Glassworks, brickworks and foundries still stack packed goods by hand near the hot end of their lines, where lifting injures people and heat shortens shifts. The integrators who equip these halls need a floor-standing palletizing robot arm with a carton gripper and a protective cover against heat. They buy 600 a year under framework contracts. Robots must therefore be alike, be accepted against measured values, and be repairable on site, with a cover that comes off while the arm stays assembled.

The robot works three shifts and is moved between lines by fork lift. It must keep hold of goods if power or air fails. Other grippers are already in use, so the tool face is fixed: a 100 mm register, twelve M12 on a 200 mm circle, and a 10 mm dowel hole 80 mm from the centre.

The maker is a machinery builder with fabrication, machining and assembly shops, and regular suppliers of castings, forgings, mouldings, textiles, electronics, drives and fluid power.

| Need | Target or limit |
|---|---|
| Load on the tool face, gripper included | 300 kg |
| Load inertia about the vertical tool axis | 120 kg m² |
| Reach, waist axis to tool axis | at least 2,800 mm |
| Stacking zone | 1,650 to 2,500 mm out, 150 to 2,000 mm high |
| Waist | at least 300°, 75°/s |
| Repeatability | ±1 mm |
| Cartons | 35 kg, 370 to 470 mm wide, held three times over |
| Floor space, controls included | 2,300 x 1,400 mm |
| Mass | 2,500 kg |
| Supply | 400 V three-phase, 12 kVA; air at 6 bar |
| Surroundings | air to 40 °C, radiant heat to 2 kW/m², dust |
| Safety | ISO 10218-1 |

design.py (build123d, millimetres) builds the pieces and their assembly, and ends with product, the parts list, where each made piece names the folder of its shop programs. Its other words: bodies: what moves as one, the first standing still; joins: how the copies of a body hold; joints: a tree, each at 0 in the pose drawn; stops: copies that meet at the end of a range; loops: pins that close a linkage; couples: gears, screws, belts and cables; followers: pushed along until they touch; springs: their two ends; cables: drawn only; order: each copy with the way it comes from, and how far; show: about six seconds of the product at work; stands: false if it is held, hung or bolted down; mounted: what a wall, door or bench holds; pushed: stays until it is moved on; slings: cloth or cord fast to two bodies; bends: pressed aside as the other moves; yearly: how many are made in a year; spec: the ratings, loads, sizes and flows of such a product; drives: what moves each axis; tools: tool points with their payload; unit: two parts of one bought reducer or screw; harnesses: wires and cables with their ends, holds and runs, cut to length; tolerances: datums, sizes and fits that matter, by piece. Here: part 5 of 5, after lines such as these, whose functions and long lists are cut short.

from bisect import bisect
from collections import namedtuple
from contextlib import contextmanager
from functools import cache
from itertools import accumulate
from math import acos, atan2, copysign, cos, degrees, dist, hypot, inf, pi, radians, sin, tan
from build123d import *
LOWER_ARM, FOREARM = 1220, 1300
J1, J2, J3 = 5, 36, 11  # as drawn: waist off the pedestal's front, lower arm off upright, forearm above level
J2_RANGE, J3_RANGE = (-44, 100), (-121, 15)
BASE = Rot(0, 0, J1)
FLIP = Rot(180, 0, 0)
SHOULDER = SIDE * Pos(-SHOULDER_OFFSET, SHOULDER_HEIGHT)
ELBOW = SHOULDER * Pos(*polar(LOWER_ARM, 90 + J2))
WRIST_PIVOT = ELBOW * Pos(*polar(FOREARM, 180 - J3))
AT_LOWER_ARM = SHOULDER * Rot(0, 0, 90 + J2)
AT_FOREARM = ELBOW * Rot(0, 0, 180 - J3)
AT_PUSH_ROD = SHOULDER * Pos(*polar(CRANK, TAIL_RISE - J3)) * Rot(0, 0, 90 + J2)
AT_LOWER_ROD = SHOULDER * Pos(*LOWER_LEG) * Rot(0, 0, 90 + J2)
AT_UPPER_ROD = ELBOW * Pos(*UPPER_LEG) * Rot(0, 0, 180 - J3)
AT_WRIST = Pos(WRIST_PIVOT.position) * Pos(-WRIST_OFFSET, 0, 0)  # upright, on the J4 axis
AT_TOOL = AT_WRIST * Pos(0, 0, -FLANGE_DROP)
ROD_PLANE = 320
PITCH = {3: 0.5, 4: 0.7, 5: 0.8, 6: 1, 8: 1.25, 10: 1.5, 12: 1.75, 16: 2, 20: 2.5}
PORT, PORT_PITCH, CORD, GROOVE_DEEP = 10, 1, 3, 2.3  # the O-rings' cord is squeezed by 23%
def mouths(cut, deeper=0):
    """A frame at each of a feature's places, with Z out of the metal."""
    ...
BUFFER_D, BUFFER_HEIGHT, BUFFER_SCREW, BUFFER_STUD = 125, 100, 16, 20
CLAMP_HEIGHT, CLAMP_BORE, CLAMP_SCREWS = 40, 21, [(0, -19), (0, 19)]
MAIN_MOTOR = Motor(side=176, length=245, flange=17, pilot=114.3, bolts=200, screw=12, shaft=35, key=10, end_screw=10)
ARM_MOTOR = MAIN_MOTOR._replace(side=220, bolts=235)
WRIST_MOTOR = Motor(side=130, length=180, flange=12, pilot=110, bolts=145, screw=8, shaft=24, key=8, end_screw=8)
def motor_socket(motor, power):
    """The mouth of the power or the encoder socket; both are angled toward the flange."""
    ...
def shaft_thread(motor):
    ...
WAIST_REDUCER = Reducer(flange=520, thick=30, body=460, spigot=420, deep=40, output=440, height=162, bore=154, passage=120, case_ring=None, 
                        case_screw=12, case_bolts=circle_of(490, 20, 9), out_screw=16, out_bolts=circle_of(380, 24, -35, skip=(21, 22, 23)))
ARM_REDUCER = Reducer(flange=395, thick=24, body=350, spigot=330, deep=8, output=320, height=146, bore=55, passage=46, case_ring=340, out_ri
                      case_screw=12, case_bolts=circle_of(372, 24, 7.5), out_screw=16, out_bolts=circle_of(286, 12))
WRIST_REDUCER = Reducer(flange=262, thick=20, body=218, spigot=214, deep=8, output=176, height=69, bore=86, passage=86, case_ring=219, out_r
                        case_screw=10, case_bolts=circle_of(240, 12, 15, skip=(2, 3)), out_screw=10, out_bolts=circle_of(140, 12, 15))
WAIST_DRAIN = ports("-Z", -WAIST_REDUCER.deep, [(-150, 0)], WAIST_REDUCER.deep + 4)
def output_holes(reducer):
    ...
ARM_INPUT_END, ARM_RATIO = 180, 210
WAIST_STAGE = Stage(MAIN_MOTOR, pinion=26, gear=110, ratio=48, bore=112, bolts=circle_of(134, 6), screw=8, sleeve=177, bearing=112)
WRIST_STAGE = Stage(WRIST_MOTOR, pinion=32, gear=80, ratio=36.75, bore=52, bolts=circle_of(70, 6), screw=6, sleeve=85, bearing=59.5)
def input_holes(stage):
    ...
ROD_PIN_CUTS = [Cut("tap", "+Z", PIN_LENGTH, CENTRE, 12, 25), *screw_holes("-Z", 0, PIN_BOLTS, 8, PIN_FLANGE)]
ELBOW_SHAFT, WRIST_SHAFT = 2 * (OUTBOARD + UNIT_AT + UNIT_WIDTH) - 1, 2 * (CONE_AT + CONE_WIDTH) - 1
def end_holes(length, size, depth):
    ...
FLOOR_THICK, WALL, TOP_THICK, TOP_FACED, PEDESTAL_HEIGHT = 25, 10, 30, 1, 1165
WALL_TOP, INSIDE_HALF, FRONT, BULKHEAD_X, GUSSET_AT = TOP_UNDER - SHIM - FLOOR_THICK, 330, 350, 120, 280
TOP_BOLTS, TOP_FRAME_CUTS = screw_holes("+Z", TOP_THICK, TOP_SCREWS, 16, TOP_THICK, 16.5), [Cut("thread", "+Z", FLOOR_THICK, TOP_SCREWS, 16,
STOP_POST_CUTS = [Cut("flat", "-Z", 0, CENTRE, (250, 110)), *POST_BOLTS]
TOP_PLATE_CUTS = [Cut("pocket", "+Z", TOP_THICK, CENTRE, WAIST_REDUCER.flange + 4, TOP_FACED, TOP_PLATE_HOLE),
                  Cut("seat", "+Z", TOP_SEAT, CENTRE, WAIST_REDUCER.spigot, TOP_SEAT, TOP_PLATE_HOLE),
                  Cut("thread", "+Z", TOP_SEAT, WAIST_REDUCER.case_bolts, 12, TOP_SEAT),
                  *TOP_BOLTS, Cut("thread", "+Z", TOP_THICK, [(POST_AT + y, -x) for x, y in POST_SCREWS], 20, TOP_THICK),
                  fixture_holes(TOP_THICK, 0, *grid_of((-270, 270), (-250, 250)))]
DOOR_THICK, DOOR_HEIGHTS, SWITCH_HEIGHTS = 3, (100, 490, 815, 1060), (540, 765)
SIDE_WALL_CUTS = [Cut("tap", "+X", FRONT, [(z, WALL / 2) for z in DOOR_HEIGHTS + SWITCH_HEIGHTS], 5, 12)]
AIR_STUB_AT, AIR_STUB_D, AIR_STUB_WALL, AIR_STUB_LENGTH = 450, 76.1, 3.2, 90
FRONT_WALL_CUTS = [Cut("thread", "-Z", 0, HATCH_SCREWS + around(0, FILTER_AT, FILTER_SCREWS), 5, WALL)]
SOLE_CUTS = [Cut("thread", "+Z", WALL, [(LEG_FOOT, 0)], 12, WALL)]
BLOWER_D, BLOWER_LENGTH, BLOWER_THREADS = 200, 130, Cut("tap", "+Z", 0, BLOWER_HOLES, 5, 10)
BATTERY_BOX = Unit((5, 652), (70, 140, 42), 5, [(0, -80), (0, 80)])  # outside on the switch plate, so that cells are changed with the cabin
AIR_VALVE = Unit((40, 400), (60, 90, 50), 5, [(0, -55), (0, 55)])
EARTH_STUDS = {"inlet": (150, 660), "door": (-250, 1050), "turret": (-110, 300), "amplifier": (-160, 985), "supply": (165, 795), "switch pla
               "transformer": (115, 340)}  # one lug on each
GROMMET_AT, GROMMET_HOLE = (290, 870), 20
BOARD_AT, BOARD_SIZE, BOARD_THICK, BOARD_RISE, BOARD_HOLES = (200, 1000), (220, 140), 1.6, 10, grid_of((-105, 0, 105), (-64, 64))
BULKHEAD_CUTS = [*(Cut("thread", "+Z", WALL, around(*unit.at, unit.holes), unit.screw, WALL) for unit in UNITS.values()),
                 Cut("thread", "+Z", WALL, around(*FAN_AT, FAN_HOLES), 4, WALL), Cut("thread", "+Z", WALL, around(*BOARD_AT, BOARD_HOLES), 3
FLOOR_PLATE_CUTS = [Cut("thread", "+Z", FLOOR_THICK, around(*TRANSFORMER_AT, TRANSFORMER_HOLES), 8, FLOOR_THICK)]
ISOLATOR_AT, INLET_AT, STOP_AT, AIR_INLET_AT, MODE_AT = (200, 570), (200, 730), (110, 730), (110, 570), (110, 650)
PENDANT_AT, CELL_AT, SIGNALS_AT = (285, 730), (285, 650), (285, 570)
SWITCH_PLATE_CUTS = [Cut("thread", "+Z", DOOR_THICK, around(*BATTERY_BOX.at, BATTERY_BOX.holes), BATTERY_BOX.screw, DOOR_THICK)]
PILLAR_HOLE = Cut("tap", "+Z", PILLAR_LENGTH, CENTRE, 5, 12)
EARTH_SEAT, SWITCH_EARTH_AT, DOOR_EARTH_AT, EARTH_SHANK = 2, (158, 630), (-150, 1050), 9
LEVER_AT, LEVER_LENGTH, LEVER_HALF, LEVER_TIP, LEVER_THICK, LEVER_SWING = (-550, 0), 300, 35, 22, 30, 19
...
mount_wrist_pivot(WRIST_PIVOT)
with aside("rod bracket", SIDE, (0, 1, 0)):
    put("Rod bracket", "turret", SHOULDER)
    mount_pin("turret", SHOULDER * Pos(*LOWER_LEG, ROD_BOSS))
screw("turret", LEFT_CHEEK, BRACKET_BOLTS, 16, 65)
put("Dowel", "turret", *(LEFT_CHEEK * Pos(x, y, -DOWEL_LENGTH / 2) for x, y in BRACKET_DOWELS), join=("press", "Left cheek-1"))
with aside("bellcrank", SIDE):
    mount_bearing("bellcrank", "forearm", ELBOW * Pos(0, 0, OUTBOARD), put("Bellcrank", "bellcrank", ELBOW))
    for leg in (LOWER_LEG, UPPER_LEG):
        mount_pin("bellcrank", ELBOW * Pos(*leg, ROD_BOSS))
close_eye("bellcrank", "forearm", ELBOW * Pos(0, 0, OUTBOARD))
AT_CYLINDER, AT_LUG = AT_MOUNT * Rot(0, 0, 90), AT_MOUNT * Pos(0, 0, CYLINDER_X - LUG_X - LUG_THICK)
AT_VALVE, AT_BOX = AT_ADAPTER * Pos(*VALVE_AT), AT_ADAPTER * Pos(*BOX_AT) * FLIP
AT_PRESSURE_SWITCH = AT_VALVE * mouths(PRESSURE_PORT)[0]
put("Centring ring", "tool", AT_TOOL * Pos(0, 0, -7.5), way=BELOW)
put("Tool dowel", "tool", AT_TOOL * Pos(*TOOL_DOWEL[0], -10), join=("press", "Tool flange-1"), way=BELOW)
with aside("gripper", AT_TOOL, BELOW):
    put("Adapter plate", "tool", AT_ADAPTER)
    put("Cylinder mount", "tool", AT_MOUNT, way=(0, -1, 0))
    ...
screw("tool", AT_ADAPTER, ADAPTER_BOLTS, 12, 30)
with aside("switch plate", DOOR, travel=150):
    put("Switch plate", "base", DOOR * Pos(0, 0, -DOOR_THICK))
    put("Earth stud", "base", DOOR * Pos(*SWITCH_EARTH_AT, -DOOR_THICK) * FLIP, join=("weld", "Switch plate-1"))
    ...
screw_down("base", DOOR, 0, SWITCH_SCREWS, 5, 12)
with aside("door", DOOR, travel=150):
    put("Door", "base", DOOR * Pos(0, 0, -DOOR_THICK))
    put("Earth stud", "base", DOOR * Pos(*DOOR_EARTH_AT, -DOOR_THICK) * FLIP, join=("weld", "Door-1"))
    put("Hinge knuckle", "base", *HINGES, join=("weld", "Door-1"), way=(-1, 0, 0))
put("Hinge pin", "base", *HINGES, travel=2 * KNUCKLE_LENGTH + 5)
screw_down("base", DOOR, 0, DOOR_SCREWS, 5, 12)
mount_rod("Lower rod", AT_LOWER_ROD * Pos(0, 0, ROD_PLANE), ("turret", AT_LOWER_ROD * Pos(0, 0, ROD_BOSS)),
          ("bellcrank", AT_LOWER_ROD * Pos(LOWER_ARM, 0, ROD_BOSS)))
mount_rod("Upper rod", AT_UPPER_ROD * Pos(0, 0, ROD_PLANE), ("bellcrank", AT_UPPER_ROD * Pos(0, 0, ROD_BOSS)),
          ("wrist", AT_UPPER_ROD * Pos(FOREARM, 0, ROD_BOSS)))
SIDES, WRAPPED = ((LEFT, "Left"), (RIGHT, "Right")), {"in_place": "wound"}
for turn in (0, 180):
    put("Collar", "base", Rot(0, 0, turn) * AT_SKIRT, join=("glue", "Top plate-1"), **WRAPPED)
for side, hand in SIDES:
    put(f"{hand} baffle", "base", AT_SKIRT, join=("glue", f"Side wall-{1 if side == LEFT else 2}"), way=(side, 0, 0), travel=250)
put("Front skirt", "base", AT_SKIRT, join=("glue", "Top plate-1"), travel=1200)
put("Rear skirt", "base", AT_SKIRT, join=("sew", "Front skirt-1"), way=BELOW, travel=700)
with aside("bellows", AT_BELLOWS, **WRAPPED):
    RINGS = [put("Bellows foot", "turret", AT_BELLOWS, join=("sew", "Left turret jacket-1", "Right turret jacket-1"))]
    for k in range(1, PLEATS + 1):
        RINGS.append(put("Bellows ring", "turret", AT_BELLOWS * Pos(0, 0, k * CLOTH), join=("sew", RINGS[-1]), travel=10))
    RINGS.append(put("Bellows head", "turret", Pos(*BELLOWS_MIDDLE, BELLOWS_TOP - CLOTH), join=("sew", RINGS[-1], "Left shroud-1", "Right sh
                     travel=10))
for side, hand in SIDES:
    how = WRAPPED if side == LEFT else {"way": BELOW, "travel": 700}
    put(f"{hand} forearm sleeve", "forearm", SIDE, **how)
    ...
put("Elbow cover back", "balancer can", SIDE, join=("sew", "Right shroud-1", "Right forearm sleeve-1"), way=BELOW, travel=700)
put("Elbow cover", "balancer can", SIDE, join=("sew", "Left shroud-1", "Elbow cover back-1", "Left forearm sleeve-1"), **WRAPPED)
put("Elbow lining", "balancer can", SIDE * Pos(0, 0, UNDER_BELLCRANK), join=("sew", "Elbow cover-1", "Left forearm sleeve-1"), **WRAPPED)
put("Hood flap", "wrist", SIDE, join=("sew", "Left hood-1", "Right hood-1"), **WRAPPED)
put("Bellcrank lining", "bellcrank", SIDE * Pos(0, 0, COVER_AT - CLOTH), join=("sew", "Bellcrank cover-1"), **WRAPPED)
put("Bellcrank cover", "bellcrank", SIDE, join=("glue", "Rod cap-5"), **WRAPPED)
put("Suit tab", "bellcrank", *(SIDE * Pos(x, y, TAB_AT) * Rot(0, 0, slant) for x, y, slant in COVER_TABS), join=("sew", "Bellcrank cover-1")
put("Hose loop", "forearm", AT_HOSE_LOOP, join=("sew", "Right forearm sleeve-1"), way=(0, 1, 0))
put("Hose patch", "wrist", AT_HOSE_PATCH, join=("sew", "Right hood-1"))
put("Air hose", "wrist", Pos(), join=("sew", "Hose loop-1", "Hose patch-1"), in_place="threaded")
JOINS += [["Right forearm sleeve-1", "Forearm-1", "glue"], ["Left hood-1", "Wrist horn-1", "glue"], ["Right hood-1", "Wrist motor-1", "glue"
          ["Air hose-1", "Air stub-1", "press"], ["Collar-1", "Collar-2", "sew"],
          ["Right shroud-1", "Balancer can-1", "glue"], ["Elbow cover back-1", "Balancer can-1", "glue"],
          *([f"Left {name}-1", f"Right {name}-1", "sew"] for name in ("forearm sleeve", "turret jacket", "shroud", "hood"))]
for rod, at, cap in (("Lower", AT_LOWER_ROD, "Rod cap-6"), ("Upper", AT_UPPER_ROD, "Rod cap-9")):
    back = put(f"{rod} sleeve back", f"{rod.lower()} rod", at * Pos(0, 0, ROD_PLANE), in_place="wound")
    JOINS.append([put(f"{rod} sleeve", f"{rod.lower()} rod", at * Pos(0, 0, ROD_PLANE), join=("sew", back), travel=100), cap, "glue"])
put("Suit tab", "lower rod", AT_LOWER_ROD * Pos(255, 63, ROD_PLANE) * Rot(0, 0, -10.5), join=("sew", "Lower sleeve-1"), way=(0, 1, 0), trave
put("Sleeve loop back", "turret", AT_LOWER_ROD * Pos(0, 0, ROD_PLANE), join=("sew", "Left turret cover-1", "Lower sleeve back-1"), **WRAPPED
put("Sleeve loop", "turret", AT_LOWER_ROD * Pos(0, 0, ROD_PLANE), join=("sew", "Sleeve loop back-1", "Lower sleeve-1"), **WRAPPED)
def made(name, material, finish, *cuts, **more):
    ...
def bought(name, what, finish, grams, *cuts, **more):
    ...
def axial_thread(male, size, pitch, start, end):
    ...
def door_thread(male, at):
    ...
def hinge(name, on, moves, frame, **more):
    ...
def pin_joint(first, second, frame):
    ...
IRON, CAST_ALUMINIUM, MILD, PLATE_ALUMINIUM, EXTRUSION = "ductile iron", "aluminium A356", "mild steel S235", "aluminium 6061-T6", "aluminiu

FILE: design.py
C45, ALLOY_STEEL = "steel C45", "alloy steel 42CrMo4"
YELLOW, BLACK, BLACKENED, FOIL = "#f2c500 paint", "black paint", "blackened steel", "aluminium"
MAIN_SERVO = "AC servo motor 5.5 kW, 400 V, 16 A, 30 N m to 1750 rpm, 100 N m peak, 4000 rpm, with 24 V brake of 35 N m and absolute encoder"
ARM_SERVO = "AC servo motor 11 kW, 400 V, 20 A, 35 N m at 3000 rpm, 47 N m at stall, 140 N m peak, 4000 rpm, with 24 V brake of 55 N m and absolute encoder"
WRIST_SERVO = "AC servo motor 2.5 kW, 400 V, 6 A, 12 N m, 3000 rpm, with 24 V brake of 12 N m and absolute encoder"
WAIST_GEARBOX = "hollow cycloidal reducer, 48:1, 4900 N m, with main bearings and seal"
ARM_GEARBOX = "cycloidal reducer, 210:1, 7000 N m, with main bearings for 15000 N m, seal and input gear"
WRIST_GEARBOX = "hollow cycloidal reducer, 36.75:1, 980 N m, with main bearings and seal"
ROLLER_UNIT, TAPER_BEARING = "sealed double-row taper roller bearing unit 55 x 90 x 54", "taper roller bearing 30211, 55 x 100 x 22.75"
SUPPORT_BEARING = "sealed spherical roller bearing 65 x 120 x 38, clearance C2, 198 kN dynamic, 216 kN static"
UNION = "rotary union for air, two passages, 10 bar, with six slip rings of 24 V 2 A"
GUIDE = "profile rail guide, size 20, 370 long, with two carriages of 27 kN static"
CYLINDER = "ISO air cylinder 50 x 200, magnetic piston, 1178 N at 6 bar"
MAIN_SWITCH, INLET = "main switch, three poles, 32 A 400 V, with 20 A breaker", "panel inlet 3P+PE, 32 A 400 V"
STOP, AIR_COUPLING = "emergency stop button, two break contacts, 24 V 3 A", "bulkhead push-in coupling for 8 mm hose, with check valve"
PENDANT, CELL, SIGNALS = (f"panel socket {kind}, 30 V 1.5 A, with spring terminals" for kind in ("M23, 17 pins", "M12 A, 12 pins", "M12 A, 8 pins"))
MODE = "key selector switch, auto and teach, two changeover contacts, one break and one make contact, 24 V 3 A"
HINGE = "weld-on hinge 16 x 100, steel, with loose pin"
GLAND_THREADS = [{"male": False, "d": 10, "pitch": PITCH[10], "from": spot(at), "to": spot(at, 0, 0, -GLAND_HOLE.depth)}
                 for at in (Rot(0, 0, angle) * mouths(GLAND_HOLE)[0] for angle in GLAND_ANGLES)]

# ---------------------------------------------------------------- wiring
# 400 V, 3 x 17 A: inlet - main switch with 20 A breaker - transformer - two contactors - servo amplifier - braking resistor; two phases feed the 24 V supply.
# 24 V, 7 A: supply - stop board (10 A fuse) - amplifier's logic, brake rail (5 A fuse), contactor coils (1 A), fan (2.5 A). 24 V, 5 A: supply - blower.
# 6 V: battery box - amplifier - encoders. The signal socket brings the cell's three inputs and three outputs to the amplifier.
# Two stop channels (1 A fuse) run through the stop buttons of cabinet, pendant and cell, the mode key, and then the gate or the enabling switch.
# The board latches a stop until it is reset, tells the amplifier to brake, then drops both contactors and the brake rail, and reads the contactors back.
# The key tells the amplifier the mode on two lines, AUTO and TEACH, each from a contact of its own. Full speed takes AUTO on and TEACH off;
# if both are alike, as after a broken wire or a welded contact, the amplifier doesn't enable the drives.
# Earth: inlet - bulkhead - amplifier, supply, transformer, switch plate, door and turret, each from a stud of its own; each motor also by its cable.
# J1 to J4: a power cable (phases, earth, brake) and an encoder cable each, from the amplifier up the J1 axis; those of J4 go on through the arms.
# Jaw: the amplifier's outputs switch the valve; two hoses follow the J4 cables to the rotary union, and go on through the holding valve to the cylinder.
# The bistable valve and the holding valve keep the jaw shut if power or air fails.
# Grip: two cylinder switches and a pressure switch - sensor box - the union's slip rings - a screened cable beside those of J4 - amplifier (24 V, 0.5 A limit).
EAST, WEST, NORTH, SOUTH = (1, 0, 0), (-1, 0, 0), (0, 1, 0), (0, -1, 0)


def end(on, by, frame, at=(0, 0, 0), out=ABOVE, **more):
    return {"on": on, "by": by, "at": spot(frame, *at), "out": aim(frame, *out), "row": aim(frame, *(NORTH if out[0] else EAST)), **more}


def terminals(unit, at, out, pitch=14):
    return end(f"{unit}-1", "ferrule", PANEL, at, out, pitch=pitch)


def lug(name, copy, out):
    at = PLACES[name][copy - 1]
    return {**end(f"{name}-{copy}", "ring M6", at, (0, 0, EARTH_SEAT), out), "row": aim(at)}


def earth_lug(purpose, out):
    return lug("Earth stud", list(EARTH_STUDS).index(purpose) + 1, out)


def header(ref):
    return {"board": "Stop board-1", "ref": ref, "keyed": "coding pins"}


def hold(copy, frame, at, along):
    return {"by": copy, "at": spot(frame, *at), "along": aim(frame, *along)}


def led(frame, *points):
    return [spot(frame, *point) for point in points]


def tied(*via):
    return {"via": list(via), "cover": "ties"}


def link(name, start, finish, length, points, size, amps, *nets, cover="ties"):
    """Single wires from one unit of the cabinet to another; each net is a name and a colour."""
    return {"name": name, "after": "Cable bush-1", "ends": {"a": start, "b": finish},
            "runs": [{"via": ["a", length, *led(PANEL, *points), "b"], "cover": cover}],
            "wires": [[net, f"a.{pin}", f"b.{pin}", f"{size} mm2 {colour}", amps] for pin, (net, colour) in enumerate(nets, 1)]}


def signals(*nets):
    """Wires in colours of DIN 47100, without its green and yellow, and in orange."""
    return zip(nets, ("white", "brown", "grey", "pink", "violet", "black", "orange", "grey-pink", "red-blue", "white-grey", "white-pink"))


def phases(stage, count=3):
    return [(f"{stage}L{k + 1}", colour + " 600 V") for k, colour in enumerate(("brown", "black", "grey")[:count])]


def hose(start, finish):
    return {"kind": "PU hose 8x5", "d": 8, "from": start, "to": finish}


def air_line(name, after, start, finish, length, points):
    return {"name": name, "after": after, "ends": {"a": start, "b": finish}, "runs": [["a", length, *points, "b"]], "cables": [hose("a", "b")]}


def motor_cables(axis, amps):
    power = (("U", "black", amps), ("V", "brown", amps), ("PE", "green-yellow", 0), ("W", "grey", amps), ("BRAKE", "red", 1), ("BRAKE 0V", "blue", 1))
    feedback = (("5V", "red 0.5 mm2", 0.3), ("0V", "blue 0.5 mm2", 0.3), ("DATA+", "white", 0.02), ("DATA-", "brown", 0.02),
                ("6V", "pink", 0.01), ("6V RETURN", "grey", 0.01))
    return [{"kind": f"6x{size} screened robot cable", "d": d, "from": f"{axis} {port}", "to": f"{axis} {socket}",
             "cores": [[f"{axis} {net}", str(pin), str(pin), colour, load] for pin, (net, colour, load) in enumerate(cores, 1)]}
            for size, d, port, socket, cores in ((*((4, 14.2) if amps > 9 else (1.5, 10)), "drive", "motor", power),
                                                 (0.25, 6.1, "feedback", "encoder", feedback))]


# J2 and J3 draw 17 A while they hold 300 kg at full reach.
AXES = {"J1": ("Main motor-1", MAIN_MOTOR, AT_WAIST_MOTOR, 16), "J2": ("Arm motor-1", ARM_MOTOR, AT_J2_MOTOR, 17),
        "J3": ("Arm motor-2", ARM_MOTOR, AT_J3_MOTOR, 17), "J4": ("Wrist motor-1", WRIST_MOTOR, AT_WRIST_MOTOR, 6)}
CLAMPS = ("deck", "shoulder", "arm", "J3 post", "J2 post", "elbow", "forearm", "wrist")
PLUS, FUSED, MINUS = ("+24V", "red"), ("+24V_STOP", "red"), ("GND", "blue")
SENSOR_SUPPLY = [("+24V_GRIP", 1, "brown"), ("0V_GRIP", 3, "blue")]
GRIP_SIGNALS = [("JAW_OPEN", 4, "black"), ("JAW_EMPTY", 2, "white"), ("GRIP_PRESSURE", 5, "grey")]


def sensor_cable(kind, d, start, finish, *cores):
    return {"kind": kind, "d": d, "from": start, "to": finish,
            "cores": [[net, str(pin), str(pin), colour, 0.05] for net, pin, colour in (*SENSOR_SUPPLY, *cores)]}


def sensor_line(name, socket, plug, finish, length, points, kind, d, *cores):
    """A cable from a socket of the gripper's sensor box."""
    return {"name": name, "ends": {"a": end("Sensor box-1", plug, AT_BOX, (BOX_SOCKETS[socket], BOX_SIZE[1] / 2, BOX_SIZE[2] / 2), NORTH, keyed="colour ring"),
                                   "b": finish},
            "runs": [["a", length, *led(AT_TOOL, *points), "b"]], "cables": [sensor_cable(kind, d, "a", "b", *cores)]}


ROBOT_HARNESS = {
    "name": "Robot", "after": "@bellcrank",
    "ends": {**{f"{axis} {name}": plug for k, (axis, (copy, motor, at, _)) in enumerate(AXES.items()) for name, plug in (
        ("drive", end("Servo amplifier-1", "M23 6", PANEL, (60 * k - 280, 540, 140), SOUTH, keyed="coded insert")),
        ("feedback", end("Servo amplifier-1", "M12 8", PANEL, (60 * k - 280, 540, 80), SOUTH, keyed="colour ring")),
        ("motor", end(copy, "M23 6", at * motor_socket(motor, True), keyed="coded insert")),
        ("encoder", end(copy, "M12 8", at * motor_socket(motor, False), keyed="colour ring")))},
             **{f"valve {port}": end("Air valve-1", "fitting", PANEL, (x, 355, 32), SOUTH) for port, x in (("A", 25), ("B", 55))},
             **{f"union {port}": end("Union housing-1", "fitting", AT_WRIST, (-30, 0, z), WEST) for port, z in (("A", 68), ("B", 90))},
             "grip inputs": end("Servo amplifier-1", "M12 5", PANEL, (-40, 540, 80), SOUTH),
             "slip rings": end("Union housing-1", "M12 5", AT_WRIST, (0, 0, UNION_TOP)),
             "cabinet earth": earth_lug("turret", NORTH), "turret earth": lug("Earth screw", 1, WEST)},
    "holds": {"cabinet": {"at": spot(PANEL, -25, 265, 105), "along": aim(PANEL, 0.4, -1, -0.3)},
              "bulkhead": hold("Cable bush-1", PLACES["Cable bush"][0], (0, 0, -10), BELOW),
              "tube": hold("Cable bush-2", PLACES["Cable bush"][1], (0, 0, -10), ABOVE),
              **{f"{axis} window": hold(f"Window bush-{k + 1}", PLACES["Window bush"][k], (0, 0, -4), ABOVE) for k, axis in enumerate(("J3", "J2"))},
              **{name: hold(f"Cable clamp-{k + 1}", PLACES["Cable clamp"][k], (0, 0, CLAMP_HEIGHT / 2), EAST) for k, name in enumerate(CLAMPS)}},
    "runs": [*([f"{axis} {port}", length, "cabinet"] for port, lengths in (("drive", (365, 315, 270, 240)), ("feedback", (390, 345, 310, 275)))
               for axis, length in zip(AXES, lengths)),
             ["valve A", 140, "cabinet"], ["valve B", 155, "cabinet"], ["grip inputs", 255, "cabinet"], ["cabinet", 155, "bulkhead"],
             ["cabinet earth", 225, *led(PANEL, (-100, 345, 40), (-60, 330, 110)), "cabinet"],
             ["bulkhead", 1340, *led(BASE, (25, 0, 225), (-5, 0, 340), (0, 0, 1100)), "tube"],
             ["tube", 170, [40, 6, 1465], [85, 15, 1435], "turret earth"],
             ["tube", 545, [70, -8, 1505], [160, -30, 1470], "J1 motor"], ["tube", 480, [80, 0, 1520], [205, -60, 1480], "J1 encoder"],
             *(tied("tube", 200, f"{axis} post", 240, f"{axis} window") for axis in ("J2", "J3")),
             ["J2 window", 470, [-205, -370, 1450], [-280, -345, 1385], [-365, -340, 1450], "J2 motor"], ["J2 window", 305, "J2 encoder"],
             ["J3 window", 475, "J3 motor"], ["J3 window", 265, "J3 encoder"],
             tied("tube", 355, [-70, 0, 1500], [-170, 6, 1465], "deck"),
             ["deck", 670, [-440, 17, 1475], [-490, 17, 1650], "shoulder"],
             tied("shoulder", 670, *led(AT_LOWER_ARM, (440, 0, -8), (600, 0, 60), (750, 0, 118)), "arm"),
             ["arm", 740, *led(ELBOW, (160, -60, 145), (130, 90, 145), (10, 165, 145), (-130, 160, 145)), "elbow"],
             tied("elbow", 775, *led(AT_FOREARM, (470, -154, 80), (640, -134, 40), (800, -98, 85)), "forearm"),
             ["forearm", 610, *led(WRIST_PIVOT, (180, -25, 146), (60, -40, 150), (-50, -5, 152), (-150, 48, 146)), "wrist"],
             ["wrist", 370, *led(AT_WRIST, (-90, -100, 64), (-112, 20, 66)), "J4 motor"],
             ["wrist", 450, *led(AT_WRIST, (-100, -105, 64), (-125, 70, 70)), "J4 encoder"],
             ["wrist", 245, *led(AT_WRIST, (-50, -130, 72), (-90, -50, 80)), "union A"],
             ["wrist", 245, *led(AT_WRIST, (-50, -130, 82), (-90, -50, 95)), "union B"],
             ["wrist", 340, *led(AT_WRIST, (-60, -125, 105), (-55, -70, 190), (-15, -18, 198)), "slip rings"]],
    "wires": [["PE", "cabinet earth.1", "turret earth.1", "4 mm2 green-yellow flex"]],
    "cables": [*(cable for axis, (*_, amps) in AXES.items() for cable in motor_cables(axis, amps)), *(hose(f"valve {port}", f"union {port}") for port in "AB"),
               sensor_cable("5x0.25 screened robot cable", 5.7, "grip inputs", "slip rings", *GRIP_SIGNALS)]}
EARTHED = {"inlet": (NORTH, terminals("Mains terminals", (*INLET_AT, 175), BELOW), 230, [(170, 720, 70)]),
           "amplifier": (WEST, terminals("Servo amplifier", (-240, 920, 60), NORTH), 125, []),
           "supply": (SOUTH, terminals("Power supply", (211.5, 720, 25), WEST), 90, []),
           "transformer": (EAST, terminals("Transformer", (130, 275, 110), NORTH), 160, [(150, 345, 50)]),
           "switch plate": (EAST, lug("Earth stud", len(EARTH_STUDS) + 1, NORTH), 285, [(165, 630, 60), (155, 672, 170)])}
BLOWER_TIES = {"wall": ("Side wall-2", (-100, INSIDE_HALF - 3, 800), (-1, 0, -0.5)), "corner": ("Front wall-1", (WALL + 3 - FRONT, 230, 560), (0, -1, -1))}
HARNESSES = [
    ROBOT_HARNESS,
    link("Inlet", terminals("Mains terminals", (200, 700, 195), SOUTH), terminals("Isolator", (200, 605, 185), NORTH), 100, [], 4, 17, *phases(0)),
    link("Primary", terminals("Isolator", (200, 535, 180), SOUTH), terminals("Transformer", (200, 275, 150), NORTH), 320, [(270, 400, 160)], 4, 17, *phases(1)),
    link("Secondary", terminals("Transformer", (200, 275, 75), NORTH), terminals("Contactor pair", (200, 410, 60), SOUTH), 130, [], 4, 17, *phases(2)),
    link("Drive power", terminals("Contactor pair", (200, 490, 60), NORTH), terminals("Servo amplifier", (55, 580, 100), EAST), 200, [(160, 565, 85)], 4, 17,
         *phases(3)),
    link("Control power", terminals("Transformer", (280, 275, 70), NORTH), terminals("Power supply", (285, 620, 22), SOUTH), 350, [], 2.5, 1, *phases(2, 2)),
    link("24 V", terminals("Power supply", (230, 780, 40), NORTH, 9), header("J1"), 235, [(170, 880, 70)], 1.5, 7, ("+24V_IN", "red"), MINUS),
    {"name": "Blower", "after": "Cable bush-1",
     "ends": {"a": terminals("Power supply", (285, 780, 45), NORTH, 9),
              "b": end("Blower-1", "Mini-Fit 2", BASE, (60 - FRONT, BLOWER_D / 2, AIR_STUB_AT), NORTH)},
     "holds": {"grommet": hold("Grommet-1", PANEL, (*GROMMET_AT, -3), BELOW),
               **{name: {**hold("glue", BASE, at, along), "on": on} for name, (on, at, along) in BLOWER_TIES.items()}},
     "runs": [{"via": ["a", 115, "grommet", 255, "wall", 390, "corner", 260, "b"], "cover": "sleeve"}],
     "wires": [["+24V_BLOWER", "a.1", "b.1", "1 mm2 red", 5], ["GND", "a.2", "b.2", "1 mm2 blue", 5]]},
    link("Stop", header("J2"), terminals("Stop contacts", (110, 748, 195), NORTH, 8), 310, [(125, 890, 150)], 0.5, 0.1,
         FUSED, ("LOOP1", "white"), MINUS, ("LOOP2", "grey")),
    link("Pendant", header("J6"), terminals("Pendant terminals", (285, 752, 205), NORTH, 3), 320, [(280, 880, 160)], 0.34, 0.5,
         *signals("LOOP1", "LINK1", "LOOP2", "LINK2", "ENABLE1", "STOP1", "ENABLE2", "STOP2", "CHARGE2", "RESET2", "START"), FUSED, MINUS),
    link("Cell", header("J7"), terminals("Cell terminals", (*CELL_AT, 190), BELOW, 3), 420, [(240, 860, 110), (275, 700, 115)], 0.34, 0.1,
         *signals("LINK1", "KEY1", "LINK2", "KEY2", "GATE1", "STOP1", "GATE2", "STOP2", "CHARGE1", "RESET1", "START")),

    link("Mode", header("J8"), terminals("Mode contacts", (*MODE_AT, 176), BELOW, 3.5), 420, [(160, 860, 110), (120, 700, 105)], 0.34, 0.1,
         *signals("KEY1", "GATE1", "ENABLE1", "KEY2", "GATE2", "ENABLE2", "AUTO", "TEACH"), FUSED, FUSED),
    link("Safe stop", header("J9"), end("Servo amplifier-1", "pluggable 3.81 4", PANEL, (40, 920, 130), NORTH), 185, [(75, 1000, 110)], 0.34, 0.02,
         *signals("RUN1", "RUN2", "TEACH", "AUTO")),
    link("Pendant data", end("Servo amplifier-1", "pluggable 3.81 2", PANEL, (55, 820, 140), EAST),
         terminals("Pendant terminals", (*PENDANT_AT, 190), BELOW, 5), 300, [(230, 790, 140)], 0.25, 0.02, *signals("RS485+", "RS485-"), cover="twisted"),
    link("Cell signals", end("Servo amplifier-1", "pluggable 3.81 8", PANEL, (55, 640, 40), EAST),
         terminals("Signal terminals", (*SIGNALS_AT, 190), BELOW, 3), 365, [(170, 595, 40), (265, 575, 90)], 0.34, 0.2,
         *signals("IN1", "IN2", "IN3", "OUT1", "OUT2", "OUT3"), ("+24V_CELL", "red"), ("0V_CELL", "blue")),
    link("Braking", terminals("Servo amplifier", (-280, 540, 25), SOUTH), terminals("Braking resistor", (-260, 240, 25), NORTH), 300, [], 2.5, 8,
         ("DC+", "red silicone 600 V"), ("CHOPPER", "black silicone 600 V")),
    link("Coils", header("J3"), terminals("Contactor pair", (145, 450, 60), WEST, 9), 585, [(85, 900, 75), (95, 760, 70), (95, 510, 65)], 0.5, 0.25,
         ("COIL1", "orange"), MINUS, ("COIL2", "violet"), MINUS, *signals("START", "CHECK1")),
    link("Logic and brakes", header("J4"), end("Servo amplifier-1", "pluggable 5.08 3", PANEL, (5, 920, 130), NORTH), 235, [(55, 1025, 125)], 1.5, 5,
         PLUS, MINUS, ("BRAKE24", "orange")),
    link("Fan", header("J5"), end("Fan-1", "lead", PANEL, (20, 1070, 20), EAST, pitch=3), 135, [(80, 1068, 65)], 0.75, 1.25, ("+24V_FAN", "red"), MINUS),
    link("Battery", end("Battery box-1", "lead", DOOR, (*BATTERY_BOX.at, -2 * DOOR_THICK), BELOW, pitch=3),
         end("Servo amplifier-1", "JST XH 2", PANEL, (55, 690, 160), EAST), 135, [(55, 670, 198)], 0.25, 0.05, ("+6V", "red"), ("6V RETURN", "black")),
    link("Valve", end("Servo amplifier-1", "pluggable 3.81 3", PANEL, (10, 540, 40), SOUTH), end("Air valve-1", "lead", PANEL, (25, 445, 30), NORTH, pitch=3),
         90, [],
         0.5, 0.1, ("OPEN", "white"), ("CLOSE", "brown"), MINUS),
    *(link(f"Earth of {name}", earth_lug(name, out), *way, 4, 0, ("PE", "green-yellow")) for name, (out, *way) in EARTHED.items()),
    link("Earth of door", earth_lug("door", SOUTH), lug("Earth stud", len(EARTH_STUDS) + 2, WEST), 420, [(-265, 980, 60), (-270, 980, 160)], 4, 0,
         ("PE", "green-yellow flex"), cover="sleeve"),
    air_line("Air supply", "Cable bush-1", end("Air inlet nut-1", "fitting", PANEL, (*AIR_INLET_AT, 200), BELOW),
             end("Air valve-1", "fitting", PANEL, (*AIR_VALVE.at, 50)),
             275, led(PANEL, (95, 490, 140))),
    *(air_line(f"Gripper {port}", "@gripper", end("Union stem-1", "fitting", AT_TOOL, (stem, 0, 0), BELOW),
               end("Holding valve-1", "fitting", AT_VALVE, (x, -VALVE_SIZE[1] / 2, -35), SOUTH), length, [])
      for port, stem, x, length in (("A", -9, 10, 99), ("B", 9, 35, 100))),
    *(air_line(name, "@gripper", end("Holding valve-1", "fitting", AT_VALVE, (x, -VALVE_SIZE[1] / 2, -35), SOUTH),
               end("Air cylinder-1", "fitting", AT_CYLINDER, (0, CYLINDER_SIDE / 2, port), NORTH), length, [])
      for name, port, x, length in (("Jaw closes", CYLINDER_PORTS[0], -25, 160), ("Jaw opens", CYLINDER_PORTS[1], 58, 205))),
    sensor_line("Grip signals", 0, "M12 5", end("Union stem-1", "mould", AT_TOOL, (0, -13, 0), BELOW), 195, [(70, 5, -34), (25, -22, -38)],
                "5x0.25 cable", 4.8, *GRIP_SIGNALS),
    *(sensor_line(name, socket, "M8 3", finish, length, points, "3x0.14 cable", 3, (GRIP_SIGNALS[socket - 1][0], 4, "black"))
      for socket, (name, finish, length, points) in enumerate((
          ("Jaw open", end("Cylinder switch-1", "mould", PLACES["Cylinder switch"][0], (-SLOT_FLOOR - 5, 0, -SWITCH_SIZE[2] / 2), BELOW), 310,
           [(95, 20, -75), (40, -70, -98)]),
          ("Jaw empty", end("Cylinder switch-2", "mould", PLACES["Cylinder switch"][1], (-SLOT_FLOOR - 5, 0, SWITCH_SIZE[2] / 2)), 245,
           [(115, 20, -75), (85, -65, -98)]),
          ("Grip pressure", end("Pressure switch-1", "M8 3", AT_PRESSURE_SWITCH, (0, 0, PRESSURE_LENGTH)), 160, [(160, 55, -55), (165, 80, -100)])), 1))]

product = {
    "name": "Four-axis palletizing robot, 300 kg, with plate gripper and heat suit",
    "yearly": 600,
    "pieces": dict([
        made("Floor plate", MILD, BLACK, *FLOOR_PLATE_CUTS),
        made("Side wall", MILD, BLACK, *SIDE_WALL_CUTS),
        made("Front wall", MILD, BLACK, *FRONT_WALL_CUTS),
        made("Bulkhead", MILD, BLACK, *BULKHEAD_CUTS),
        made("Air stub", MILD, BLACK),
        made("Gusset", MILD, BLACK),
        made("Fork pocket", MILD, BLACK),
        made("Top frame", MILD, BLACK, *TOP_FRAME_CUTS),
        made("Stop post", IRON, YELLOW, *STOP_POST_CUTS),
        made("Hatch", MILD, BLACK),
        made("Top plate", MILD, BLACK, *TOP_PLATE_CUTS),
        made("Outrigger", MILD, BLACK),
        made("Outrigger sole", MILD, BLACK, *SOLE_CUTS),
        made("Outrigger cap", MILD, BLACK),
        made("Door", MILD, BLACK),
        made("Switch plate", MILD, BLACK, *SWITCH_PLATE_CUTS),
        made("Pillar", MILD, BLACK, PILLAR_HOLE),
        made("Stop board", "FR4", "green"),
        made("Turret", IRON, YELLOW, *TURRET_CUTS),
        made("Cable tube", C45, BLACKENED),
        made("Stop lever", "structural steel S355", YELLOW),
        made("Lever pivot", C45, BLACKENED),
        made("Waist gear", ALLOY_STEEL, "steel"),
        made("Waist pinion", ALLOY_STEEL, "steel"),
        made("Waist pinion washer", C45, BLACKENED),
        made("Left cheek", IRON, YELLOW, *LEFT_CHEEK_CUTS),
        made("Right cheek", IRON, YELLOW, *RIGHT_CHEEK_CUTS),
        made("Lower arm", IRON, YELLOW, *LOWER_ARM_CUTS),
        made("Shoulder journal", C45, BLACKENED),
        made("Crank", IRON, YELLOW, *CRANK_CUTS),
        made("Push rod", IRON, YELLOW, *PUSH_ROD_CUTS),
        made("Forearm", IRON, YELLOW, *FOREARM_CUTS),
        made("Tail", IRON, YELLOW, *TAIL_CUTS),
        made("Elbow shaft", ALLOY_STEEL, "steel", *end_holes(ELBOW_SHAFT, 12, 25)),
        made("Wrist shaft", ALLOY_STEEL, "steel", *end_holes(WRIST_SHAFT, 12, 25)),
        made("Seal collar", C45, "steel"),
        made("Spacer", C45, "steel"),
        made("Elbow collar", C45, BLACKENED),
        made("Bearing retainer", C45, BLACKENED),
        made("Fork cap", C45, BLACKENED),
        made("Rod pin", ALLOY_STEEL, BLACKENED, *ROD_PIN_CUTS),
        made("Keeper", C45, BLACKENED),
        made("Rod cap", C45, BLACKENED),
        made("Rod bracket", IRON, YELLOW, *ROD_BRACKET_CUTS),
        made("Bellcrank", CAST_ALUMINIUM, YELLOW, *BELLCRANK_CUTS),
        made("Lower rod", IRON, YELLOW, *rod_cuts(LOWER_ARM)),
        made("Upper rod", IRON, YELLOW, *rod_cuts(FOREARM)),
        made("Balancer eye", IRON, BLACK, *BALANCER_EYE_CUTS),
        made("Balancer can", MILD, BLACK),
        made("Can lid", MILD, BLACK, LID_PORT),
        made("Gland", C45, BLACKENED, threads=GLAND_THREADS),
        made("Piston", IRON, "steel"),
        made("Spring guide", "acetal (POM)", "white plastic"),
        made("Pull rod", "hardened shaft steel", "steel", *PULL_ROD_CUTS),
        made("Balancer spring", "spring steel", "steel"),
        made("Inner spring", "spring steel", "steel"),
        made("Wrist housing", CAST_ALUMINIUM, YELLOW, *WRIST_CUTS),
        made("Wrist horn", CAST_ALUMINIUM, YELLOW, *HORN_CUTS),
        made("Wrist gear", ALLOY_STEEL, "steel"),
        made("Wrist pinion", ALLOY_STEEL, "steel"),
        made("Wrist pinion washer", C45, BLACKENED),
        made("Tool flange", C45, BLACKENED, *TOOL_FLANGE_CUTS),
        made("Centring ring", C45, BLACKENED),
        made("Adapter plate", PLATE_ALUMINIUM, "dark grey paint", BOX_THREADS),
        made("Beam", EXTRUSION, "aluminium"),
        made("Cross profile", EXTRUSION, "aluminium"),
        made("Stub profile", EXTRUSION, "aluminium"),
        made("Cylinder mount", PLATE_ALUMINIUM, "aluminium", *MOUNT_CUTS),
        made("Drive lug", PLATE_ALUMINIUM, "aluminium", *LUG_CUTS, threads=axial_thread(False, ROD_THREAD, ROD_PITCH, LUG_THICK, 0)),
        made("Slide plate", PLATE_ALUMINIUM, "aluminium", *SLIDE_CUTS),
        made("Jaw bar", PLATE_ALUMINIUM, "aluminium"),
        made("Jaw plate", PLATE_ALUMINIUM, "aluminium"),
        made("Jaw gusset", PLATE_ALUMINIUM, "aluminium"),
        made("Pad backing", PLATE_ALUMINIUM, "aluminium", *BACKING_CUTS),
        made("Grip pad", "rubber NBR", "black rubber"),
        made("Front skirt", "fabric", FOIL),
        made("Rear skirt", "fabric", FOIL),
        made("Left baffle", "fabric", FOIL),
        made("Right baffle", "fabric", FOIL),
        made("Collar", "fabric", FOIL),
        made("Left turret cover", "fabric", FOIL),
        made("Right turret cover", "fabric", FOIL),
        made("Left turret jacket", "fabric", FOIL),
        made("Right turret jacket", "fabric", FOIL),
        made("Left shroud", "fabric", FOIL),
        made("Right shroud", "fabric", FOIL),
        made("Elbow cover", "fabric", FOIL),
        made("Elbow cover back", "fabric", FOIL),
        made("Elbow lining", "fabric", FOIL),
        made("Bellcrank lining", "fabric", FOIL),
        made("Bellcrank cover", "fabric", FOIL),
        made("Bellows foot", "fabric", FOIL),
        made("Bellows ring", "fabric", FOIL),
        made("Bellows head", "fabric", FOIL),
        made("Left forearm sleeve", "fabric", FOIL),
        made("Right forearm sleeve", "fabric", FOIL),
        made("Left hood", "fabric", FOIL),
        made("Hood flap", "fabric", FOIL),
        made("Right hood", "fabric", FOIL),
        made("Lower sleeve", "fabric", FOIL),
        made("Lower sleeve back", "fabric", FOIL),
        made("Sleeve loop", "fabric", FOIL),
        made("Sleeve loop back", "fabric", FOIL),
        made("Upper sleeve", "fabric", FOIL),
        made("Upper sleeve back", "fabric", FOIL),
        made("Hose loop", "fabric", FOIL),
        made("Hose patch", "fabric", FOIL),
        made("Suit tab", "fabric", "black plastic"),
        bought("Waist reducer case", WAIST_GEARBOX, BLACKENED, 52000, WAIST_DRAIN),
        bought("Waist reducer output", WAIST_GEARBOX, "steel", 90000, output_holes(WAIST_REDUCER)),
        bought("Waist reducer input", WAIST_GEARBOX, "steel", 12000, input_holes(WAIST_STAGE)),
        bought("Arm reducer case", ARM_GEARBOX, BLACKENED, 28000),
        bought("Arm reducer output", ARM_GEARBOX, "steel", 62000, output_holes(ARM_REDUCER)),
        bought("Arm input gear", ARM_GEARBOX, "steel", 1100),
        bought("Wrist reducer case", WRIST_GEARBOX, BLACKENED, 8500),
        bought("Wrist reducer output", WRIST_GEARBOX, "steel", 8400, output_holes(WRIST_REDUCER)),
        bought("Wrist reducer input", WRIST_GEARBOX, "steel", 2600, input_holes(WRIST_STAGE)),
        bought("Main motor", MAIN_SERVO, BLACK, 19500),
        bought("Main rotor", MAIN_SERVO, "steel", 8000, shaft_thread(MAIN_MOTOR)),
        bought("Main brake", MAIN_SERVO, "steel", 4000),
        bought("Main encoder", MAIN_SERVO, "#c0281e plastic", 500),
        bought("Arm motor", ARM_SERVO, BLACK, 30500),
        bought("Arm rotor", ARM_SERVO, "steel", 12000, shaft_thread(ARM_MOTOR)),
        bought("Arm brake", ARM_SERVO, "steel", 6200),
        bought("Arm encoder", ARM_SERVO, "#c0281e plastic", 700),
        bought("Wrist motor", WRIST_SERVO, BLACK, 8200),
        bought("Wrist rotor", WRIST_SERVO, "steel", 3000, shaft_thread(WRIST_MOTOR)),
        bought("Wrist brake", WRIST_SERVO, "steel", 2200),
        bought("Wrist encoder", WRIST_SERVO, "#c0281e plastic", 400),
        bought("Roller unit outer ring", ROLLER_UNIT, "steel", 650),
        bought("Roller unit inner ring", ROLLER_UNIT, "steel", 680),
        bought("Shoulder bearing outer ring", SUPPORT_BEARING, "steel", 620),
        bought("Shoulder bearing inner ring", SUPPORT_BEARING, "steel", 1080),
        bought("Bearing cup", TAPER_BEARING, "steel", 231),
        bought("Bearing cone", TAPER_BEARING, "steel", 469),
        bought("Eye seal", "shaft seal DIN 3760 A 65 x 85 x 8", "black rubber", 38, material="rubber NBR"),
        bought("Fork seal", "shaft seal DIN 3760 A 70 x 100 x 10", "black rubber", 70, material="rubber NBR"),
        bought("Tube seal", "shaft seal DIN 3760 A 95 x 120 x 12", "black rubber", 80, material="rubber NBR"),
        bought("Stem seal", "shaft seal DIN 3760 A 40 x 62 x 7", "black rubber", 22, material="rubber NBR"),
        ("Motor O-ring", {"bought": "ORING 120x3"}),
        ("Waist output O-ring", {"bought": "ORING 325x3"}),
        ("Arm output O-ring", {"bought": "ORING 250x3"}),
        ("Arm case O-ring", {"bought": "ORING 340x3"}),
        ("Wrist output O-ring", {"bought": "ORING 100x3"}),
        ("Wrist case O-ring", {"bought": "ORING 219x3"}),
        ("Stem O-ring", {"bought": "ORING 31x2.5"}),
        bought("Grease nipple", "grease nipple M10x1, DIN 71412 A, straight", "zinc steel", 6, threads=axial_thread(True, PORT, PORT_PITCH, 0, -5.5)),
        bought("Port plug", "taper screw plug DIN906 M10x1, steel, hexagon socket 5", BLACKENED, 4, threads=axial_thread(True, PORT, PORT_PITCH, 0, -8)),
        bought("Shim", "shim ring 80 x 100 x 1, steel, DIN 988", "steel", 22),
        bought("Peel shim", "laminated shim ring 17 x 40 x 1, steel, in layers of 0.05", "steel", 8),
        bought("Washer M16", "hardened washer ISO 7089 M16, 300 HV", "zinc steel", 11),

        bought("Stem nut", "lock nut KM7, M35 x 1.5", BLACKENED, 70, threads=axial_thread(False, STEM_THREAD, 1.5, 0, REGISTER_DEEP)),
        bought("Washer M8", "large washer ISO 7093 M8", "zinc steel", 6),
        bought("Gland bush", "plain bush 30 x 34 x 30, steel with PTFE lining", "bronze", 45),
        bought("Guide ring", "piston guide ring 168.4 x 160 x 15, PTFE with bronze", "bronze", 115, material="PTFE"),
        bought("Stop pin", "hardened dowel pin 50 m6 x 100", "steel", 1540),
        bought("Stop pad", "co-polyester crane buffer 125 x 100 with steel face and M16 stud, 4 kJ in 50 mm, 125 kN", "black rubber", 1450, material="TPE",
               threads=axial_thread(True, BUFFER_SCREW, PITCH[BUFFER_SCREW], 0, -BUFFER_STUD)),
        bought("Levelling foot", "levelling foot 50, M12 x 40", BLACKENED, 140, threads=axial_thread(True, 12, PITCH[12], 10, 50)),
        bought("Cable clamp", "two-piece cable clamp, 21 mm", "black plastic", 45, material="PP"),
        bought("Cable bush", "split cable bush with strain relief, 84 mm", "black rubber", 190, material="rubber NBR"),
        bought("Window bush", "split cable grommet for a 66 mm hole", "black rubber", 60, material="rubber NBR"),
        bought("Clamp post", "spacer sleeve 14 x 6.6 x 70, steel", "zinc steel", 66),
        bought("Union housing", UNION, "aluminium", 420),
        bought("Union stem", UNION, "steel", 1700, threads=axial_thread(True, STEM_THREAD, 1.5, 0, REGISTER_DEEP + 3)),
        bought("Air cylinder", CYLINDER, "aluminium", 1435, CYLINDER_THREADS),
        bought("Piston rod", CYLINDER, "chrome", 865, threads=axial_thread(True, ROD_THREAD, ROD_PITCH, 37, 69)),
        bought("Holding valve", "valve block for air: two pilot-operated check valves, throttles and a 0.4 l reservoir, 10 bar", "dark grey paint", 1900,
               VALVE_THREADS, PRESSURE_PORT),
        bought("Cylinder switch", "magnetic cylinder sensor for a 5 mm slot, with clamping screw and M8 lead, PNP, 24 V 10 mA", "black plastic", 6),
        bought("Pressure switch", "electronic pressure switch M10x1, 0 to 10 bar, set to 5 bar, PNP, 24 V 20 mA", "steel", 60,
               threads=axial_thread(True, PORT, PORT_PITCH, 0, -8)),
        bought("Sensor box", "passive sensor distributor with M8 sockets and an M12 trunk plug, 24 V 2 A", "black plastic", 85),
        bought("Profile angle", "die-cast angle 40 x 40 for profile, slot 8", "aluminium", 50),
        bought("Rail", GUIDE, "steel", 620),
        bought("Carriage", GUIDE, "steel", 300, CARRIAGE_THREADS),
        bought("Slot nut M8", "T-slot nut for profile, slot 8, M8", "zinc steel", 12, slot_nut_thread(8)),
        bought("Slot nut M5", "T-slot nut for profile, slot 8, M5", "zinc steel", 13, slot_nut_thread(5)),
        bought("Servo amplifier", "four-axis servo amplifier with motion controller, two-channel safe stop and mode inputs, cell and gripper signals, "
               "400 V 12 kVA, 4 x 60 A peak", "#e0b000 plastic", 19000),
        bought("Contactor pair", "two safety contactors in series, with mirror contacts, 32 A 400 V, coils 24 V 5 W", "dark grey plastic", 1300),
        bought("Power supply", "enclosed power supply 400 V to 24 V 15 A, with two fused outputs of 10 A", "aluminium", 1100),
        bought("Battery box", "battery box with four D cells and a 1 A fuse, 6 V, for the encoders", "black plastic", 680),
        bought("Air valve", "5/2 solenoid valve, bistable, 24 V 2 W, with silencers", "aluminium", 420),
        bought("Braking resistor", "braking resistor 22 ohm, 1500 W, 25 kW peak, 800 V, in a vented case, with thermal fuse", "aluminium", 4800),
        bought("Transformer", "three-phase autotransformer 380-575 V to 400 V, 12 kVA, 98.5% efficient, with thermal cut-out", "dark grey paint", 45000),
        bought("Fan", "high-pressure fan 120 x 38, 24 V 30 W, 355 m3/h, 390 Pa", "black plastic", 390),
        bought("Blower", "in-line centrifugal blower 200, 24 V 120 W, 180 m3/h at 900 Pa", "black plastic", 1900, BLOWER_THREADS),
        bought("Air filter", "filter cassette 400 x 200 with louvres and a G3 mat", "dark grey plastic", 650),
        bought("Grommet", "cable grommet for a 20 mm hole", "black rubber", 6, material="rubber NBR"),
        bought("Hinge knuckle", HINGE, BLACK, 58, material=MILD),
        bought("Hinge pin", HINGE, "brass", 46),
        bought("Isolator knob", MAIN_SWITCH, "#c0281e plastic", 60, threads=door_thread(True, ISOLATOR_AT)),
        bought("Isolator", MAIN_SWITCH, "dark grey plastic", 380, threads=door_thread(False, ISOLATOR_AT)),
        bought("Mains inlet", INLET, "#c0281e plastic", 150, threads=door_thread(True, INLET_AT)),
        bought("Mains terminals", INLET, "dark grey plastic", 110, threads=door_thread(False, INLET_AT)),
        bought("Stop button", STOP, "#c0281e plastic", 45, threads=door_thread(True, STOP_AT)),
        bought("Stop contacts", STOP, "black plastic", 40, threads=door_thread(False, STOP_AT)),
        bought("Air inlet", AIR_COUPLING, "brass", 25, threads=door_thread(True, AIR_INLET_AT)),
        bought("Air inlet nut", AIR_COUPLING, "brass", 20, threads=door_thread(False, AIR_INLET_AT)),
        bought("Earth stud", "earth stud M6 for welding, with toothed lock washer and nut", "zinc steel", 9, material=MILD),
        bought("Earth screw", "earth stud M6 for screwing in, with toothed lock washer and nut", "zinc steel", 11,
               threads=axial_thread(True, 6, PITCH[6], 0, -EARTH_SHANK)),
        bought("Pendant socket", PENDANT, "steel", 45, threads=door_thread(True, PENDANT_AT)),
        bought("Pendant terminals", PENDANT, "black plastic", 35, threads=door_thread(False, PENDANT_AT)),
        bought("Cell socket", CELL, "steel", 20, threads=door_thread(True, CELL_AT)),
        bought("Cell terminals", CELL, "black plastic", 25, threads=door_thread(False, CELL_AT)),
        bought("Signal socket", SIGNALS, "steel", 20, threads=door_thread(True, SIGNALS_AT)),
        bought("Signal terminals", SIGNALS, "black plastic", 15, threads=door_thread(False, SIGNALS_AT)),
        bought("Mode key", MODE, "chrome", 50, threads=door_thread(True, MODE_AT)),
        bought("Mode contacts", MODE, "black plastic", 45, threads=door_thread(False, MODE_AT)),
        bought("Standoff", "hexagon standoff M3 x 10, male and female", "brass", 2,
               threads=axial_thread(True, 3, PITCH[3], 0, -6) + axial_thread(False, 3, PITCH[3], BOARD_RISE, BOARD_RISE - 6)),
        ("Dowel", {"bought": "ISO2338 12x30"}),
        ("Tool dowel", {"bought": "ISO2338 10x20"}),
        bought("Stud", "stud DIN 976 M20 x 50, class 10.9", BLACKENED, 100, threads=axial_thread(True, PULL_SCREW, PITCH[PULL_SCREW], 0, -50)),
        ("Keeper screw", {"bought": "ISO10642 M12x30"}),
        ("Rod nut", {"bought": "ISO4035 M16x1.5"}),
        ("Nut M12", {"bought": "ISO4032 M12"}),
        ("Nut M8", {"bought": "ISO4032 M8"}),
        bought("Air hose", "flexible air duct of coated fabric on a wire helix, 76 mm, 8 m, with a draw strap in each cuff", "#d8b400 plastic", 4400,
               material="fabric"),
        *((name, {"bought": name.replace("Button screw", "ISO7380").replace("Screw", "ISO4762")}) for name in PLACES if "crew M" in name),
        ("Button screw M6x14", {"bought": "ISO7380 M6x14", "finish": "zinc steel"})]),
    "bodies": BODIES,
    "joins": JOINS,
    # The controller keeps lower arm and forearm 40 to 164 degrees apart, so J2 and J3 reach their ends only together; each is listed alone
    # The linkage's pins swing only as far as J2 and J3 take them, and are listed without a range
    "joints": [
        hinge("J1", "base", "turret", WAIST, range=[-180 + J1, 180 + J1]),
        hinge("J2", "turret", "lower arm", SHOULDER, range=[end - J2 for end in J2_RANGE], after={"J3": -26 - J3}),
        hinge("J3", "turret", "crank", SHOULDER * FLIP, range=[end - J3 for end in J3_RANGE], after={"J2": 55 - J2}),
        hinge("elbow", "lower arm", "forearm", ELBOW),
        hinge("tail pin", "forearm", "push rod", AT_PUSH_ROD * Pos(LOWER_ARM, 0, PUSH_HIGH)),
        hinge("bracket pin", "turret", "lower rod", AT_LOWER_ROD * Pos(0, 0, ROD_PLANE)),
        hinge("bellcrank pivot", "forearm", "bellcrank", ELBOW * Pos(0, 0, LINK_PARTING)),
        hinge("upper rod pin", "bellcrank", "upper rod", AT_UPPER_ROD * Pos(0, 0, ROD_PLANE)),
        hinge("wrist pivot", "forearm", "wrist", WRIST_PIVOT),
        hinge("J4", "wrist", "tool", AT_WRIST, range=[-270, 270]),
        hinge("jaw", "tool", "jaw", AT_LUG * FLIP, type="slide", range=list(JAW_TRAVEL)),
        hinge("balancer pivot", "turret", "balancer rod", ANCHOR_EYE),
        hinge("balancer stroke", "balancer rod", "balancer can", DOWN_BALANCER * Pos(0, 0, GLAND_AT), type="slide"),
        hinge("stop lever", "turret", "stop lever", AT_LEVER, range=[-LEVER_SWING, LEVER_SWING]),
        hinge("J1 gear", "turret", "J1 gear", AT_WAIST_GEAR),
        hinge("J1 rotor", "turret", "J1 rotor", AT_WAIST_MOTOR),
        hinge("J2 rotor", "turret", "J2 rotor", AT_J2_MOTOR),
        hinge("J3 rotor", "turret", "J3 rotor", AT_J3_MOTOR),
        hinge("J4 gear", "wrist", "J4 gear", AT_WRIST_GEAR),
        hinge("J4 rotor", "wrist", "J4 rotor", AT_WRIST_MOTOR)],
    "loops": [pin_joint("push rod", "crank", AT_PUSH_ROD),
              pin_joint("lower rod", "bellcrank", AT_LOWER_ROD * Pos(LOWER_ARM, 0, ROD_PLANE)),
              pin_joint("upper rod", "wrist", AT_UPPER_ROD * Pos(FOREARM, 0, ROD_PLANE)),
              pin_joint("forearm", "balancer can", AT_BALANCER)],
    "followers": [{"joint": "stop lever", "between": ["Stop lever-1", "Stop post-1"], "pushed": True}],
    "stops": [{"joint": "stop lever", "at": way * LEVER_SWING, "between": ["Stop lever-1", f"Stop pin-{k}"]} for k, way in ((1, -1), (2, 1))],
    "couples": [
        {"follows": "J1 gear", "drive": "J1", "ratio": -WAIST_STAGE.ratio, "between": ["Waist reducer input-1", "Waist reducer output-1"], "unit": True},
        {"follows": "J1 rotor", "drive": "J1 gear", "ratio": -WAIST_STAGE.gear / WAIST_STAGE.pinion, "between": ["Waist pinion-1", "Waist gear-1"]},
        {"follows": "J2 rotor", "drive": "J2", "ratio": -ARM_RATIO, "between": ["Arm input gear-1", "Arm reducer case-2"], "unit": True},
        {"follows": "J3 rotor", "drive": "J3", "ratio": -ARM_RATIO, "between": ["Arm input gear-2", "Arm reducer case-1"], "unit": True},
        {"follows": "J4 gear", "drive": "J4", "ratio": WRIST_STAGE.ratio, "between": ["Wrist reducer input-1", "Wrist reducer output-1"], "unit": True},
        {"follows": "J4 rotor", "drive": "J4 gear", "ratio": -WRIST_STAGE.gear / WRIST_STAGE.pinion, "between": ["Wrist pinion-1", "Wrist gear-1"]}],
    # J2 and J3: 35 N m x 210 x 0.86 up to 86 degrees a second, and 8,500 N m at stall; the amplifier limits the peak.
    # With 300 kg, J3 holds 5,600 N m at most, and J2 5,600 after the balancer has taken its share of 8,900.
    "drives": [{"joint": "J1", "by": ["Main motor-1", "Main rotor-1"], "rated": 4900, "peak": 12250, "speed": 85, "brake": True},
               {"joint": "J2", "by": ["Arm motor-1", "Arm rotor-1"], "rated": 6300, "peak": 13500, "speed": 90, "brake": True},
               {"joint": "J3", "by": ["Arm motor-2", "Arm rotor-2"], "rated": 6300, "peak": 13500, "speed": 100, "brake": True},
               {"joint": "J4", "by": ["Wrist motor-1", "Wrist rotor-1"], "rated": 880, "peak": 2400, "speed": 190, "brake": True},
               {"joint": "jaw", "by": ["Air cylinder-1", "Piston rod-1"], "rated": 990, "peak": 1178, "speed": 300}],
    "tools": [{"on": "Tool flange-1", "at": spot(AT_TOOL), "payload_kg": 300}],  # the gripper counts toward it
    "springs": [{"copy": f"{spring}-1", "from": ["balancer rod", spot(DOWN_BALANCER, 0, 0, SPRING_AT)],
                 "to": ["balancer can", spot(DOWN_BALANCER, 0, 0, GLAND_AT)]}
                for spring in SPRINGS],
    "slings": [*([f"{name}-1", "turret", "balancer can"] for name in ("Bellows head", "Left shroud", "Right shroud")),
               *([f"{name}-1", "balancer can", "forearm"] for name in ("Elbow cover", "Elbow cover back", "Elbow lining")),
               *([f"{hand} hood-1", "wrist", "forearm"] for _, hand in SIDES),
               *([f"{name}-1", "turret", "lower rod"] for name in ("Sleeve loop", "Sleeve loop back")), ["Air hose-1", "base", "forearm"]],
    "bends": [*([f"{hand} turret jacket-1", "Lower arm-1"] for _, hand in SIDES), ["Left turret jacket-1", "Push rod-1"],
              ["Left turret cover-1", "Lower rod-1"], *([pleat, other] for pleat in RINGS for other in ("Lower arm-1", "Push rod-1", "Balancer can-1"))],
    # The dowel holes get their last reaming at assembly, through cheek, tail or horn into the casting behind it.
    "tolerances": {"together": [["Turret", "Left cheek"], ["Turret", "Right cheek"], ["Forearm", "Tail"], ["Wrist housing", "Wrist horn"]]},
    "cables": CORDS,
    "harnesses": HARNESSES,
    "order": BENCHES[0],
    "show": [{"move": {"J1": 25, "J2": 18, "J3": -30, "J4": -135, "jaw": -100}, "seconds": 1.4},
             {"move": {"jaw": 60}, "seconds": 0.6},
             {"move": {"J1": 5, "J2": 3, "J3": -8, "J4": -30}, "seconds": 0.9},
             {"move": {"J1": -30, "J2": 16, "J3": -16, "J4": 140}, "seconds": 1.2},
             {"move": {"J2": 20, "J3": -29}, "seconds": 0.6},
             {"move": {"jaw": -100}, "seconds": 0.6},
             {"move": {"J1": 0, "J2": 0, "J3": 0, "J4": 0, "jaw": 0}, "seconds": 1.3}],
    "stands": False,
    "mounted": ["Floor plate-1"],
    "spec": {"grams": 2060000,
             "volts": 400, "watts": 12000, "mates": [["Tool flange-1", "PCD 200"]],
             "loads": [{"on": "Tool flange-1", "newtons": 2950, "way": BELOW, "at": spot(AT_TOOL, 110, 0, 0)}],
             "flows": [{"of": "air", "bar": 0.009, "in": spot(AT_AIR_STUB, 0, 0, 5 - BLOWER_LENGTH),
                        "out": spot(AT_AIR_STUB, 0, 0, AIR_STUB_LENGTH - 5), "bore": 60}]},
}
